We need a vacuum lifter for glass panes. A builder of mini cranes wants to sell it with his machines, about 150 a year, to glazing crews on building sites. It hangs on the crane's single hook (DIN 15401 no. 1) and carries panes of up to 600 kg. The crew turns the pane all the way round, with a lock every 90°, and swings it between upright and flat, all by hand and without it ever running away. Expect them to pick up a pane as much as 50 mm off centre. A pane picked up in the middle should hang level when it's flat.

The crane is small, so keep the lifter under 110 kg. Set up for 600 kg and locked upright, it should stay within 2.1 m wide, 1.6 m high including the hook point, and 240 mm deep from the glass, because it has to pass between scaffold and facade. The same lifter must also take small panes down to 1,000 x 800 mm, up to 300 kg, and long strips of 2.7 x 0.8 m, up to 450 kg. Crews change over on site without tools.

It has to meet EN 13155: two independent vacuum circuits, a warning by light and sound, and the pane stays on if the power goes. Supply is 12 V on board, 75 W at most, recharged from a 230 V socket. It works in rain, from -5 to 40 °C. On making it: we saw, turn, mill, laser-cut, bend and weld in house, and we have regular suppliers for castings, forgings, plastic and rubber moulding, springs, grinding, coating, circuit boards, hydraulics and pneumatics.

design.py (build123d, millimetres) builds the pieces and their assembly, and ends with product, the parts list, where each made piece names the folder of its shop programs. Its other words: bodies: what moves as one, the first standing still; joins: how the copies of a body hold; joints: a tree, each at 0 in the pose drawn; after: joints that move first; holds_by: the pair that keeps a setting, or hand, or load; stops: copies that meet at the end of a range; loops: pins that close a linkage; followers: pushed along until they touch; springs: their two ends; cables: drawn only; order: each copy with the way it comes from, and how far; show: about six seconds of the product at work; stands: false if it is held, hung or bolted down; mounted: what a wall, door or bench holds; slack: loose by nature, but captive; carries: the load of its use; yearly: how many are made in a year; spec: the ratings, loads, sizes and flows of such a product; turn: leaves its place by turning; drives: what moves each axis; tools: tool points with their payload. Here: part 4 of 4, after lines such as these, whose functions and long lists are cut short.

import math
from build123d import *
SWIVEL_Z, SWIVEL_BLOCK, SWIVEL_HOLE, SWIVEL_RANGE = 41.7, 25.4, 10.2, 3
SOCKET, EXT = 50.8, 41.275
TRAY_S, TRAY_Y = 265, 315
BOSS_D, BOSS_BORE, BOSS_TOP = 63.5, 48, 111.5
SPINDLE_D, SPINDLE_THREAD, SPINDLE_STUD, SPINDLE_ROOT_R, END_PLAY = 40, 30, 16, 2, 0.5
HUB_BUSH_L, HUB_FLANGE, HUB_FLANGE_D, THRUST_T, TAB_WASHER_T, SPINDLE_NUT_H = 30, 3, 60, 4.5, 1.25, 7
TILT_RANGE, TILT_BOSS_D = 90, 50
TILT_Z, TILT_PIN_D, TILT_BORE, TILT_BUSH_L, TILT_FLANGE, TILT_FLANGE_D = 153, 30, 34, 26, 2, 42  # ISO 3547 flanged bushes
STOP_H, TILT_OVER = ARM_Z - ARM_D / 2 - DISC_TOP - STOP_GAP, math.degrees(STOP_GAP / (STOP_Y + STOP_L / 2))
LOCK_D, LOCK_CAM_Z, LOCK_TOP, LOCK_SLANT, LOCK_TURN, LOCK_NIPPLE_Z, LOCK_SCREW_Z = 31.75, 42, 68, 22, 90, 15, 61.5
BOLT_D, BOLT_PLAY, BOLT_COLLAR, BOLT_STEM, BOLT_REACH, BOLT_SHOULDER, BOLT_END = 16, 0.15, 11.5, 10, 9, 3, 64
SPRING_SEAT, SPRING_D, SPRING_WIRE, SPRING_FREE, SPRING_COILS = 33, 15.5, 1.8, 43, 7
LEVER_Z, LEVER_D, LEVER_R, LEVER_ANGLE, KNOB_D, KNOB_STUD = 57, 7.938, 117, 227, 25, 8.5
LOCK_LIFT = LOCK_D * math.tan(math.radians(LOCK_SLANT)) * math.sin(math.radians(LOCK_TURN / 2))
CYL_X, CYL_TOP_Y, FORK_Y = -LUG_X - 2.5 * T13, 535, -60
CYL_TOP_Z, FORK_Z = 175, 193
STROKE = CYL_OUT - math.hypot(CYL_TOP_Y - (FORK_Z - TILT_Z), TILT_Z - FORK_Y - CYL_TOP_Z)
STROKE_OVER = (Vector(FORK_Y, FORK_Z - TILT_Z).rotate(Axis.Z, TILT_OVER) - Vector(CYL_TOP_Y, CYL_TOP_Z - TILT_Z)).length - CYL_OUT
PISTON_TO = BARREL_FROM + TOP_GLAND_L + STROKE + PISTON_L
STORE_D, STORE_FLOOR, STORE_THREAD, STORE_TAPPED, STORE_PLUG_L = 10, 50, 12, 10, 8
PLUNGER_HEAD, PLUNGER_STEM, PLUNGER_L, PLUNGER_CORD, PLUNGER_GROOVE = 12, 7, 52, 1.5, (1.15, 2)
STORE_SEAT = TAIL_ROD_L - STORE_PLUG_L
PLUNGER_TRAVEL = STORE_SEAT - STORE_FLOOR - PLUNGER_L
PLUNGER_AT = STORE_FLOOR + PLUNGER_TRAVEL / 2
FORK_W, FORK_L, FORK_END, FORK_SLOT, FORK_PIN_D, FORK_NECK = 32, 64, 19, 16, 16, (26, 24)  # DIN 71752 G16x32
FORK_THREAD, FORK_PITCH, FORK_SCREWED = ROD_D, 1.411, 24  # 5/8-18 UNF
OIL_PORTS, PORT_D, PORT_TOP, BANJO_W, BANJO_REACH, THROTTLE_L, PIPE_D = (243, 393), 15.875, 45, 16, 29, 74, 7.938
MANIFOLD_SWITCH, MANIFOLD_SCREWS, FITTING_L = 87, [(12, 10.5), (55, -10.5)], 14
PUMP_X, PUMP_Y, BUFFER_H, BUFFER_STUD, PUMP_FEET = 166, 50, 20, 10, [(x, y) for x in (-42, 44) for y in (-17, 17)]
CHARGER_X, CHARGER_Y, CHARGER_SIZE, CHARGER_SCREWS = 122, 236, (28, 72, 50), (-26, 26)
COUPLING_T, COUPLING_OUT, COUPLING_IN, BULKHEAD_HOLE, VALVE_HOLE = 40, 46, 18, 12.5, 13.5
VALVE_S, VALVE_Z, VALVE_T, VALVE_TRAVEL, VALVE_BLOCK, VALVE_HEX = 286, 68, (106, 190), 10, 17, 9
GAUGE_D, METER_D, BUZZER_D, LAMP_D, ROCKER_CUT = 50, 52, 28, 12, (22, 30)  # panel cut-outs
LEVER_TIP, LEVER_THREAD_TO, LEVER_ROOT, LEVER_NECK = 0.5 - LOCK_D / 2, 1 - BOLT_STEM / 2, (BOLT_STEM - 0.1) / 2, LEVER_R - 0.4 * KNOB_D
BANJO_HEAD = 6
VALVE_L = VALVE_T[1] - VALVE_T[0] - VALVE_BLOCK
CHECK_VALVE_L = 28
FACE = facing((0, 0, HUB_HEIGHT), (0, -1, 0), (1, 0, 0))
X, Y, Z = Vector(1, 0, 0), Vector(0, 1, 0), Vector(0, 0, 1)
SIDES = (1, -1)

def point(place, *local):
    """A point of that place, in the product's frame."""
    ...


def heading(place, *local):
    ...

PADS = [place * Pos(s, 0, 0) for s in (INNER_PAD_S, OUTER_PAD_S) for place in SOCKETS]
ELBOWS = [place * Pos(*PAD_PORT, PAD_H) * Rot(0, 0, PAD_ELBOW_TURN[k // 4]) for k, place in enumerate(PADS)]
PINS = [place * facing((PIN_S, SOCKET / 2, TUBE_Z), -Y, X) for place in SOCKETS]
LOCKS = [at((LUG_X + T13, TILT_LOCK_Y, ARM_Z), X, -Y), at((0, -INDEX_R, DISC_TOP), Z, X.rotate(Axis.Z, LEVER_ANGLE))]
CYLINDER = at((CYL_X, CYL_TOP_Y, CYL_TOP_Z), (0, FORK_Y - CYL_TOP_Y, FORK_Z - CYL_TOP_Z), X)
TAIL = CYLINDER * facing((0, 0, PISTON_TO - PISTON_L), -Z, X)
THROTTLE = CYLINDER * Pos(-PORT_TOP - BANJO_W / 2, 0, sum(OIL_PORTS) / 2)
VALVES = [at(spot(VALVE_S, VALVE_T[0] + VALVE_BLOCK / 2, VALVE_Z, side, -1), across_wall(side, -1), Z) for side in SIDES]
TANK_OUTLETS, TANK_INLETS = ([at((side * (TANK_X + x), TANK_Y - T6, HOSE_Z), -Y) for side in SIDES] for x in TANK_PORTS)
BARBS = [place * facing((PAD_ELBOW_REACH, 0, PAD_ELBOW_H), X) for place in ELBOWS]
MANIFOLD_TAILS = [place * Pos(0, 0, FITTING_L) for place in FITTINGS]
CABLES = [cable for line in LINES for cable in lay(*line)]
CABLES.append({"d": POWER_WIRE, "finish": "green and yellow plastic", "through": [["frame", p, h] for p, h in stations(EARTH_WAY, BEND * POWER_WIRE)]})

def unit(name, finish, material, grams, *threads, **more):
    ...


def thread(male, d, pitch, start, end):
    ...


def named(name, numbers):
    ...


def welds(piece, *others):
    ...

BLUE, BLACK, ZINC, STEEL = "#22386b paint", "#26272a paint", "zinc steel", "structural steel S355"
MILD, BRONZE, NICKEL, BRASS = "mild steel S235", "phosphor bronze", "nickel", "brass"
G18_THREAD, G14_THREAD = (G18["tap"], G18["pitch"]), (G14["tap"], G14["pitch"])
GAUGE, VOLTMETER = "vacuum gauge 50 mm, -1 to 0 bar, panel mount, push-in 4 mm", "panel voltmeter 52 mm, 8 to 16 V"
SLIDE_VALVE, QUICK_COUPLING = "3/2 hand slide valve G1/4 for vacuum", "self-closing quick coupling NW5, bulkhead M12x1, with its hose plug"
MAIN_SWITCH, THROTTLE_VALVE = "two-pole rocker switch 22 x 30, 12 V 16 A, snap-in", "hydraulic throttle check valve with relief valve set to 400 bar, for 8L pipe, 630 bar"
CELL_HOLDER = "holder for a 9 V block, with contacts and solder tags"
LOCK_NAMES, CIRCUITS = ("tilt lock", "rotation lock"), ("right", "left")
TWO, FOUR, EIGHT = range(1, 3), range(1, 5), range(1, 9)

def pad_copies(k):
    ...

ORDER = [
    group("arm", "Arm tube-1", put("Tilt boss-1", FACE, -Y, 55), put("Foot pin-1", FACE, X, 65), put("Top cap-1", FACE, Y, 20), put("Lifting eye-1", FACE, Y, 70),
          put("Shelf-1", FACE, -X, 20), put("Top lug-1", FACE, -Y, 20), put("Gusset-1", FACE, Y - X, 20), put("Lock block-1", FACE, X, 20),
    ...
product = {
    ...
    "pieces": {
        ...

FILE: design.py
        "Grease nipple": unit("grease nipple DIN 71412 A, M6", ZINC, "steel", 3, thread(True, 6, 1, 0, -4)),
        "Tilt bush": unit("PTFE-lined flanged bush ISO 3547, 30 x 34 x 26", "tin", "steel", 45),
        "Lined bush": unit("PTFE-lined bush ISO 3547, 16 x 18 x 12", "tin", "steel", 4.6),
        "Block bush": unit("PTFE-lined bush ISO 3547, 16 x 18 x 8", "tin", "steel", 3),
        "Spindle nut": unit("shaft nut DIN 981 KM6, M30x1.5", ZINC, "steel", 43, thread(False, SPINDLE_THREAD, 1.5, 0, SPINDLE_NUT_H)),
        "Tab washer": unit("tab washer DIN 5406 MB6", ZINC, "steel", 8),

        "Plunger plug": unit("hollow lock screw M12x1 x 8", "blackened steel", "steel", 5, thread(True, STORE_THREAD, 1, 0, STORE_PLUG_L)),
        "Ball knob": unit("ball knob DIN 319 E, 25 mm, with M6 steel bush", "black plastic", "bakelite", 13, thread(False, 6, 1, LEVER_NECK - LEVER_R, LEVER_NECK - LEVER_R + KNOB_STUD + 2)),
        "Spring clip": unit("spring clip DIN 11024, 3 mm", ZINC, "spring steel", 6, flexible=True),
        "Rod fork": unit("rod clevis DIN 71752 G16x32, 5/8-18 UNF", ZINC, "steel", 290, thread(False, FORK_THREAD, FORK_PITCH, -FORK_L, -FORK_L / 2)),
        "Bore backup": unit("split back-up ring 31 x 35 x 1", "white plastic", "PTFE", 0.45, flexible=True),
        "Rod backup": unit("split back-up ring 16 x 20 x 1", "white plastic", "PTFE", 0.25, flexible=True),
        "Rod wiper": unit("rod wiper for 16 mm, groove 20 x 2.5", "black rubber", "rubber NBR", 0.4),
        "Banjo": unit("high-pressure banjo G1/8 with sealing edges, nut and cutting ring 8L, 500 bar", ZINC, "steel", 50),
        "Banjo bolt": unit("hollow banjo bolt G1/8 with M5 bleed port", ZINC, "steel", 18, thread(True, *G18_THREAD, -BANJO_W + 2, -BANJO_W - 9), thread(False, 5, 0.8, BANJO_HEAD, BANJO_HEAD - 8)),
        "Bleed screw": unit("sealing screw M5x6, with an NBR ring under its head", ZINC, "steel", 1.6, thread(True, 5, 0.8, 0, -6)),
        "Throttle valve": unit(THROTTLE_VALVE, ZINC, "steel", 190),
        "Throttle knob": unit(THROTTLE_VALVE, "#1f8f7a plastic", "PA6", 9),
        "Pad elbow": unit("hose elbow G1/4 with clamp, for 6 mm bore", NICKEL, BRASS, 52, thread(True, *G14_THREAD, 0, -10)),
        "Coupling": unit(QUICK_COUPLING, NICKEL, BRASS, 48, thread(True, 12, 1, 0, -12)),
        "Hose plug": unit(QUICK_COUPLING, NICKEL, BRASS, 13),
        "Valve elbow": unit("bulkhead elbow G1/4 to M12x1, push-in 8 mm", NICKEL, BRASS, 62, thread(True, 12, 1, 0, -COUPLING_IN),
                            thread(False, *G14_THREAD, (VALVE_BLOCK / 2, 0, VALVE_S - TRAY_S), (VALVE_BLOCK / 2 - 8, 0, VALVE_S - TRAY_S))),
        "Valve body": unit(SLIDE_VALVE, NICKEL, BRASS, 110, thread(True, *G14_THREAD, 0, -7), thread(True, *G14_THREAD, VALVE_L, VALVE_L + 7)),
        "Valve sleeve": unit(SLIDE_VALVE, "black paint", "aluminium", 42),
        "Filter": unit("in-line vacuum filter 50 um, M12x1 to push-in 8 mm", "clear", "PC", 14, thread(False, 12, 1, 0, 10.5)),
        "Push fitting": unit("push-in fitting G1/8 for 8 mm tube", NICKEL, BRASS, 11, thread(True, *G18_THREAD, 0, -6)),
        "Gauge fitting": unit("push-in fitting G1/8 for 4 mm tube", NICKEL, BRASS, 10, thread(True, *G18_THREAD, 0, -6)),
        "Check valve": unit("vacuum check valve G1/8, push-in 8 mm", NICKEL, BRASS, 22, thread(True, *G18_THREAD, 0, -6)),
        "Vacuum switch": unit("vacuum switch G1/8, 12 V 2 A, preset: closed beyond -65 kPa", "black plastic", "PA6", 45, thread(True, *G18_THREAD, 0, -5)),
        "Pump switch": unit("vacuum switch G1/8, 12 V 2 A, preset: opens at -75 kPa, closes at -68", "black plastic", "PA6", 45, thread(True, *G18_THREAD, 0, -5)),
        "Pump": unit("diaphragm vacuum pump 12 V 30 W, 20 l/min, -85 kPa", "dark grey paint", "aluminium", 620, *[thread(False, 4, 0.7, (*p, 0), (*p, 5)) for p in PUMP_FEET]),
        "Pump buffer": unit("rubber buffer 15 x 20, M4, type B", "black rubber", "rubber NR", 8, thread(False, 4, 0.7, 0, 8), thread(True, 4, 0.7, BUFFER_H, BUFFER_H + BUFFER_STUD)),
        "Battery": unit("sealed lead-acid battery 12 V 7 Ah", "dark grey plastic", "ABS", 2300),
        "Alarm cell": unit("alkaline battery 9 V, 6LR61", "black paint", "steel", 46),
        "Cell holder": unit(CELL_HOLDER, "black plastic", "PA6", 10),
        "Cell contact": unit(CELL_HOLDER, NICKEL, BRASS, 0.8),
        "Charger": unit("potted lead-acid charger with earth terminal, 230 V to 14.1 V 1 A, fused", "black plastic", "PC V0", 170, *[thread(False, 4, 0.7, (0, y, 0), (0, y, 8)) for y in CHARGER_SCREWS]),
        "Earth tag": unit("ring terminal M4, angled, for 1.5 mm2", "tin", "copper", 1),
        "Hose grommet": unit("oval grommet for a 36 x 19 slot in 3 mm", "black rubber", "rubber EPDM", 2),
        "Hub strip": unit("self-adhesive sponge rubber strip EPDM, 8 x 4, 650 long", "black foam", "foam", 3),
        "Gland nut": unit("gland lock nut M12x1.5", "grey plastic", "PA6", 1, thread(False, 12, 1.5, 0, 4)),
        "Mains plug": unit("moulded mains plug CEE 7/7, 230 V 16 A", "black rubber", "rubber CR", 50),
        "Gauge case": unit(GAUGE, "chrome", "steel", 85, thread(True, GAUGE_D, 1.5, 0, -13)),
        "Gauge dial": unit(GAUGE, "white paint", "aluminium", 4),
        "Gauge needle": unit(GAUGE, "black paint", "aluminium", 0.15),
        "Gauge window": unit(GAUGE, "clear", "PC", 3),
        "Gauge ring": unit("panel ring nut M50x1.5", "black plastic", "PA6", 4, thread(False, GAUGE_D, 1.5, 0, 5)),
        "Meter case": unit(VOLTMETER, "black plastic", "PC", 80, thread(True, METER_D, 1.5, 0, -13)),
        "Meter dial": unit(VOLTMETER, "black paint", "aluminium", 4),
        "Meter needle": unit(VOLTMETER, "white paint", "aluminium", 0.15),
        "Meter window": unit(VOLTMETER, "clear", "PC", 3),
        "Meter ring": unit("panel ring nut M52x1.5", "black plastic", "PA6", 4, thread(False, METER_D, 1.5, 0, 5)),
        "Buzzer": unit("panel buzzer for 6 to 14 V, 20 mA, 95 dB", "dark grey plastic", "ABS", 22, thread(True, BUZZER_D, 1.5, 0, -20)),
        "Buzzer ring": unit("panel ring nut M28x1.5", "black plastic", "PA6", 2, thread(False, BUZZER_D, 1.5, 0, 4)),
        "Green lamp": unit("panel lamp M12x1 with green LED, 12 V 20 mA", "#2f8f3a plastic", "PC", 5, thread(True, LAMP_D, 1, 0, -20)),
        "Yellow lamp": unit("panel lamp M12x1 with yellow LED, 12 V 20 mA", "#ecd92a plastic", "PC", 5, thread(True, LAMP_D, 1, 0, -20)),
        "Test button": unit("push button 12 mm, 12 V 2 A", "chrome", BRASS, 14, thread(True, LAMP_D, 1, 0, -20)),
        "Switch case": unit(MAIN_SWITCH, "black plastic", "PA6", 10),
        "Switch rocker": unit(MAIN_SWITCH, "#1c9a55 plastic", "PC", 2),
    },
    "bodies": {
        "arm": ["Arm tube-1", "Foot pin-1", "Top cap-1", "Lifting eye-1", "Shelf-1", "Gusset-1", "Top lug-1", "Lock block-1", "Block bush-1", "Tilt boss-1", *named("Tilt bush", TWO), "Grease nipple-1"],
        "hub": ["Hub disc-1", "Spindle-1", "Tilt lug-1", "Lock lug-1", "Fork lug-1", "Lug spacer-1", "Stop pad-1", "Tilt pin-1", *named("Set screw", TWO), *named("Grease nipple", range(2, 6)),
                "Thrust washer-1", "Tab washer-1", "Spindle nut-1", *named("Lined bush", range(1, 4)), *named("Lock housing", TWO), *named("Lock spring", TWO)],
        **{name: [f"Lock bolt-{k}", f"Lock cap-{k}", f"Stem screw-{k}", f"Lock lever-{k}", f"Ball knob-{k}"] for k, name in zip(TWO, LOCK_NAMES)},
        "cylinder": ["Cylinder head-1", "Cylinder sleeve-1", "Barrel-1", "Top gland-1", "Bottom gland-1", "Throttle valve-1", "Rod wiper-1", "Top bolt-1", "Top washer-1", "Top nut-1",
                     *[copy for name in ("Bore seal", "Bore backup", "Rod seal", "Rod backup", "Sleeve screw", "Port boss", "Banjo", "Banjo bolt", "Bleed screw", "Oil pipe") for copy in named(name, TWO)]],
        "throttle": ["Throttle knob-1"],
        "rod": ["Piston-1", "Bore seal-3", "Bore backup-3", "Piston rod-1", "Tail rod-1", "Plunger spring-1", "Plunger plug-1", "Rod fork-1", "Fork pin-1", "Fork clip-1"],
        "plunger": ["Plunger-1", "Plunger seal-1"],
        "frame": [f"{name}-{k}" for count, names in {
            1: ["Tray", "Hub boss", "Index plate", "Hub strip", "Rear plate", "Guard", "Low strut", "Plug rest", "Right manifold", "Left manifold", "Battery", "Battery cushion", "Battery strap", "Charger", "Alarm cell", "Cell holder",
                "Earth stud", "Earth tag", "Earth nut", "Cable gland", "Gland nut", "Mains plug", "Relay board", "Lower cover", "Upper cover", "Meter case", "Meter dial", "Meter needle", "Meter window", "Meter ring", "Buzzer",
                "Buzzer ring", "Yellow lamp", "Test button", "Switch case", "Switch rocker"],
            2: ["Hub bush", "Guard cap", "Side stub", "Stub end", "Rib", "Seam bar", "Cover strip", "Side strut", "Tank tube", "Tank lid", "Tank end", "Valve body", "Filter", "Check valve", "Vacuum switch", "Pump switch", "Pump",
                "Cell screw", "Cell contact", "Gauge fitting", "Gauge case", "Gauge dial", "Gauge needle", "Gauge window", "Gauge ring", "Green lamp"],
            4: ["Socket", "Socket end", "Extension", "Hose grommet", "Valve elbow", "Manifold screw", "Standoff", "Board screw", "Lap screw", "Lap washer"], 6: ["Clinch nut"],
            8: ["Cheek", "Swivel block", "Coupling", "Hose plug", "Pump buffer", "Cover screw"], 12: ["Floor screw", "Push fitting"], 16: ["Thin nut"]}.items()
            for name in names for k in range(1, count + 1)],
        **{f"pad {k}": pad_copies(k) for k in EIGHT},
        **{f"pin {k}": [f"Socket pin-{k}", f"Spring clip-{k}"] for k in FOUR},
        **{f"{name} valve": [f"Valve sleeve-{k}"] for k, name in zip(TWO, CIRCUITS)},
    },
    # Welds are MAG fillets of 5 throat on plate of 9 and more, and as thick as the thinner wall allows elsewhere; the arm's foot and the spindle's head
    # fill their bevels, are ground flush and crack tested. The tanks, the barrel's ports and the thin tray are TIG welded, its strips from below.
    # The lugs' inner fillets stop 20 short of the tilt axis, where the boss turns.
    # Pipe threads are sealed, and every screw without a locking nut is set, with medium-strength compound.
    "joins": [
        *welds("Arm tube-1", "Tilt boss-1", "Foot pin-1", "Top cap-1", "Shelf-1", "Gusset-1", "Lock block-1"), *welds("Lifting eye-1", "Arm tube-1", "Top cap-1"), *welds("Shelf-1", "Top lug-1", "Gusset-1"),
        *welds("Hub disc-1", "Spindle-1", "Tilt lug-1", "Lock lug-1", "Fork lug-1", "Lug spacer-1", "Stop pad-1", "Lock housing-2"), *welds("Lock lug-1", "Lock housing-1"),
        *welds("Lug spacer-1", "Tilt lug-1", "Fork lug-1"),
        *welds("Barrel-1", *named("Port boss", TWO)), *welds("Cylinder sleeve-1", "Cylinder head-1"),
        *welds("Hub boss-1", "Rear plate-1", "Index plate-1", "Tray-1", *named("Rib", TWO)),
        *[join for plate in ("Rear plate-1", "Index plate-1") for join in welds(plate, *named("Socket", FOUR), *named("Rib", TWO))],
        *welds("Tray-1", *named("Socket", FOUR), *named("Side stub", TWO), *named("Tank tube", TWO), *named("Cover strip", TWO), *named("Side strut", TWO), "Low strut-1", "Plug rest-1"),
        *welds("Guard-1", *named("Guard cap", TWO), *named("Side strut", TWO), "Low strut-1", *named("Side stub", TWO), *named("Socket", FOUR)),
        *[join for k in TWO for join in (*welds(f"Side stub-{k}", f"Stub end-{k}", f"Seam bar-{k}"), *welds(f"Rib-{k}", f"Stub end-{k}"), *welds(f"Tank tube-{k}", f"Tank lid-{k}", f"Tank end-{k}"))],
        *[join for k in FOUR for join in (*welds(f"Socket-{k}", f"Socket end-{k}", f"Swivel block-{k}"), *welds(f"Extension-{k}", *named("Cheek", (2 * k - 1, 2 * k))),
                                          *welds(f"Swivel block-{k + 4}", *named("Cheek", (2 * k - 1, 2 * k))), [f"Spring clip-{k}", f"Socket pin-{k}", "clamp"])],
        *[join for k in EIGHT for join in welds(f"Holder plate-{k}", *named("Holder lug", (2 * k - 1, 2 * k)))],
        *[[f"Pad rubber-{k}", f"Pad plate-{k}", "overmould"] for k in EIGHT],  # vulcanised onto the blasted and primed face; a worn pad is changed with its plate
        *[join for k in TWO for join in ([f"Tilt bush-{k}", "Tilt boss-1", "press"], [f"Hub bush-{k}", "Hub boss-1", "press"])],
        *[[f"Lined bush-{k}", seat, "press"] for k, seat in enumerate(("Lock lug-1", "Hub disc-1", "Fork lug-1"), 1)], ["Block bush-1", "Lock block-1", "press"],
        *[[f"Oil pipe-{k}", fitting, "crimp"] for k in TWO for fitting in (f"Banjo-{k}", "Throttle valve-1")],  # a union nut drives a cutting ring into the pipe
        *[[copy, "Tray-1", "press"] for copy in named("Clinch nut", range(1, 7)) + named("Standoff", FOUR) + ["Earth stud-1"]],
        ["Battery cushion-1", "Battery-1", "glue"], ["Hub strip-1", "Index plate-1", "glue"], ["Mains plug-1", "Plug rest-1", "press"], ["Switch case-1", "Lower cover-1", "snap"], ["Alarm cell-1", "Cell holder-1", "snap"],
        # The instruments come closed, with dial, needle and window fixed as their maker sees fit
        *[[f"{name} {part}-{k}", f"{name} {seat}-{k}", "press"] for name, k in (("Gauge", 1), ("Gauge", 2), ("Meter", 1)) for part, seat in (("dial", "case"), ("window", "case"), ("needle", "dial"))],
        # Anaerobic compound locks the rods, and seals the pilot between the two oil rooms.
        ["Piston rod-1", "Piston-1", "glue"], ["Piston rod-1", "Tail rod-1", "glue"], ["Piston rod-1", "Rod fork-1", "glue"],
    ],
    "joints": [
        {"name": "tilt", "type": "hinge", "on": "arm", "moves": "hub", "at": point(FACE, 0, 0, TILT_Z), "axis": heading(FACE, -X), "range": [-TILT_OVER, TILT_RANGE],
         "after": {"tilt lock.turn": -LOCK_TURN}, "holds_by": ["Lock bolt-1", "Block bush-1"]},
        {"name": "rotation", "type": "hinge", "on": "hub", "moves": "frame", "at": point(FACE, 0, 0, BOSS_TOP), "axis": heading(FACE, Z),
         "after": {"rotation lock.turn": LOCK_TURN}, "holds_by": ["Lock bolt-2", "Index plate-1"]},
        *[{"name": name, "type": "turn-slide", "on": "hub", "moves": name, "at": place.position, "axis": heading(place, Z),
           "range": {"slide": [0, LOCK_LIFT], "turn": sorted([0, way * LOCK_TURN])}} for name, place, way in zip(LOCK_NAMES, LOCKS, (-1, 1))],
        {"name": "cylinder pivot", "type": "hinge", "on": "arm", "moves": "cylinder", "at": CYLINDER.position, "axis": heading(FACE, X)},
        {"name": "stroke", "type": "slide", "on": "cylinder", "moves": "rod", "at": point(CYLINDER, 0, 0, PISTON_TO), "axis": heading(CYLINDER, -Z), "range": [-STROKE_OVER, STROKE]},
        {"name": "make-up", "type": "slide", "on": "rod", "moves": "plunger", "at": point(TAIL, 0, 0, PLUNGER_AT + PLUNGER_HEAD / 2), "axis": heading(TAIL, Z),
         "range": [-PLUNGER_TRAVEL / 2, PLUNGER_TRAVEL / 2], "holds_by": "load"},
        {"name": "throttle", "type": "hinge", "on": "cylinder", "moves": "throttle", "at": point(THROTTLE, -32, 0, 0), "axis": heading(THROTTLE, X),
         "holds_by": ["Throttle knob-1", "Throttle valve-1"]},  # its needle screws home in a few turns
        *[{"name": f"swivel {k}", "type": "hinge", "on": "frame", "moves": f"pad {k}", "at": point(place, 0, 0, SWIVEL_Z), "axis": heading(place, Y),
           "range": [-SWIVEL_RANGE, SWIVEL_RANGE], "holds_by": "load"} for k, place in zip(EIGHT, PADS)],
        *[{"name": f"pin {k}", "type": "hinge", "on": "frame", "moves": f"pin {k}", "at": point(place, 0, 0, SOCKET / 2), "axis": heading(place, Z), "slack": True} for k, place in zip(FOUR, PINS)],
        *[{"name": f"{name} valve", "type": "slide", "on": "frame", "moves": f"{name} valve", "at": point(place, 0, 0, VALVE_L / 2), "axis": heading(place, -Z),
           "range": [0, VALVE_TRAVEL], "holds_by": [f"Valve sleeve-{k}", f"Valve body-{k}"]} for k, name, place in zip(TWO, CIRCUITS, VALVES)],
    ],
    "stops": [
        {"joint": "tilt", "at": -TILT_OVER, "between": ["Arm tube-1", "Stop pad-1"]},
        {"joint": "tilt", "at": TILT_RANGE, "between": ["Piston-1", "Top gland-1"]},
        *[{"joint": f"{name}.slide", "at": LOCK_LIFT, "between": [f"Lock bolt-{k}", f"Lock housing-{k}"]} for k, name in zip(TWO, LOCK_NAMES)],
        *[{"joint": "make-up", "at": side * PLUNGER_TRAVEL / 2, "between": ["Plunger-1", end]} for side, end in zip(SIDES, ("Plunger plug-1", "Tail rod-1"))],
        *[{"joint": f"swivel {k}", "at": side * SWIVEL_RANGE, "between": [f"Swivel block-{k}", f"Holder plate-{k}"]} for k in EIGHT for side in SIDES],
    ],
    "loops": [{"between": ["rod", "hub"], "at": point(FACE, CYL_X, FORK_Y, FORK_Z), "axis": heading(FACE, X)}],
    "followers": [{"joint": f"{name}.slide", "between": [f"Lock cap-{k}", f"Lock housing-{k}"], "toward": -1} for k, name in zip(TWO, LOCK_NAMES)],
    "springs": [{"copy": f"Lock spring-{k}", "from": [name, point(place, 0, 0, BOLT_SHOULDER)], "to": ["hub", point(place, 0, 0, SPRING_SEAT)]} for k, name, place in zip(TWO, LOCK_NAMES, LOCKS)]
    + [{"copy": "Plunger spring-1", "from": ["plunger", point(TAIL, 0, 0, PLUNGER_AT + PLUNGER_HEAD)], "to": ["rod", point(TAIL, 0, 0, STORE_SEAT)]}],
    # Supply: the 12 V 7 Ah battery feeds the relay board through the two battery leads, 5.5 A at most.
    #   Power: each pump, 2.5 A, from its own 5 A fuse F1 or F2 and its relay K1 or K2 through its pump lead.
    #   Control rail, fuse F3 2 A: through the main lead and one pole of the main switch, whose opening drops all four relays; the pads stay on vacuum.
    #     Each circuit has its own resettable fuse, F4 or F5. Its tank's pump switch works K1 or K2 by the pump switch lead;
    #     its manifold's vacuum switch, by the switch lead, holds a warning relay, K3 or K4, and lights the green lamp through the lamp lead.
    #     The yellow lamp hangs on the switched rail by the on lamp lead; the test button lays the meter on the battery by the test and meter leads.
    #   Alarm, 9 V 20 mA from its own cell (EN 13155): through the cell lead, the main switch's other pole, the break contact of K3 or K4, and the buzzer lead.
    #     It sounds on low vacuum, and when the battery, its plug or a control fuse fails; it is heard, and so tested, at every switching on.
    #   Mains, 230 V: plug and three-core mains lead to the charger, whose 14.1 V 1 A reach the battery through the charger lead, a diode and F3 as 13.8 V.
    #     The earth wire bonds the charger's earth terminal to the tray's stud.
    "cables": CABLES,
    "order": ORDER,
    "show": [
        {"move": {"right valve": VALVE_TRAVEL, "left valve": VALVE_TRAVEL}, "seconds": 0.4},
        {"move": {"rotation lock.turn": LOCK_TURN}, "seconds": 0.4},
        {"move": {"rotation": 180}, "seconds": 2},
        {"move": {"rotation lock.turn": 0}, "seconds": 0.3},
        {"move": {"tilt lock.turn": -LOCK_TURN}, "seconds": 0.4},
        {"move": {"tilt": TILT_RANGE}, "seconds": 1.8},
        {"move": {"right valve": 0, "left valve": 0}, "seconds": 0.3},
        {"move": {"tilt": 0}, "seconds": 1.2},
        {"move": {"tilt lock.turn": 0}, "seconds": 0.3},
    ],
    "drives": [],  # every axis is moved by hand
    "tools": [{"on": "Hub boss-1", "at": point(FACE, 0, 0, 0), "payload_kg": 600}],
    "carries": [{"on": named("Pad plate", EIGHT), "newtons": 5900}],
    "stands": False,
    "mounted": ["Lifting eye-1"],  # it hangs on the crane's hook, where it swings until the load is plumb under it
    "spec": {
        "grams": 90000, "size": [1890, 200, None], "volts": 12, "watts": 66,  # the lips give 6 of the depth under vacuum
        "loads": [{"joint": "tilt", "newton_metres": 980}, {"joint": "rotation", "newton_metres": 295}, {"in": "Barrel-1", "bar": 400}],
        "flows": [
            {"of": "air", "bar": 0.8, "in": point(ELBOWS[0], 0, 0, 0), "out": point(BARBS[0], 0, 0, -9), "bore": 5},
            {"of": "air", "bar": 0.8, "in": point(MANIFOLD_TAILS[0], 0, 0, -8), "out": point(MANIFOLD_TAILS[1], 0, 0, -8), "bore": 4},
            {"of": "air", "bar": 0.8, "in": point(TANK_OUTLETS[0], 0, 0, FITTING_L - 8), "out": point(TANK_INLETS[0], 0, 0, CHECK_VALVE_L - 8), "bore": 4},
        ],
    },
}
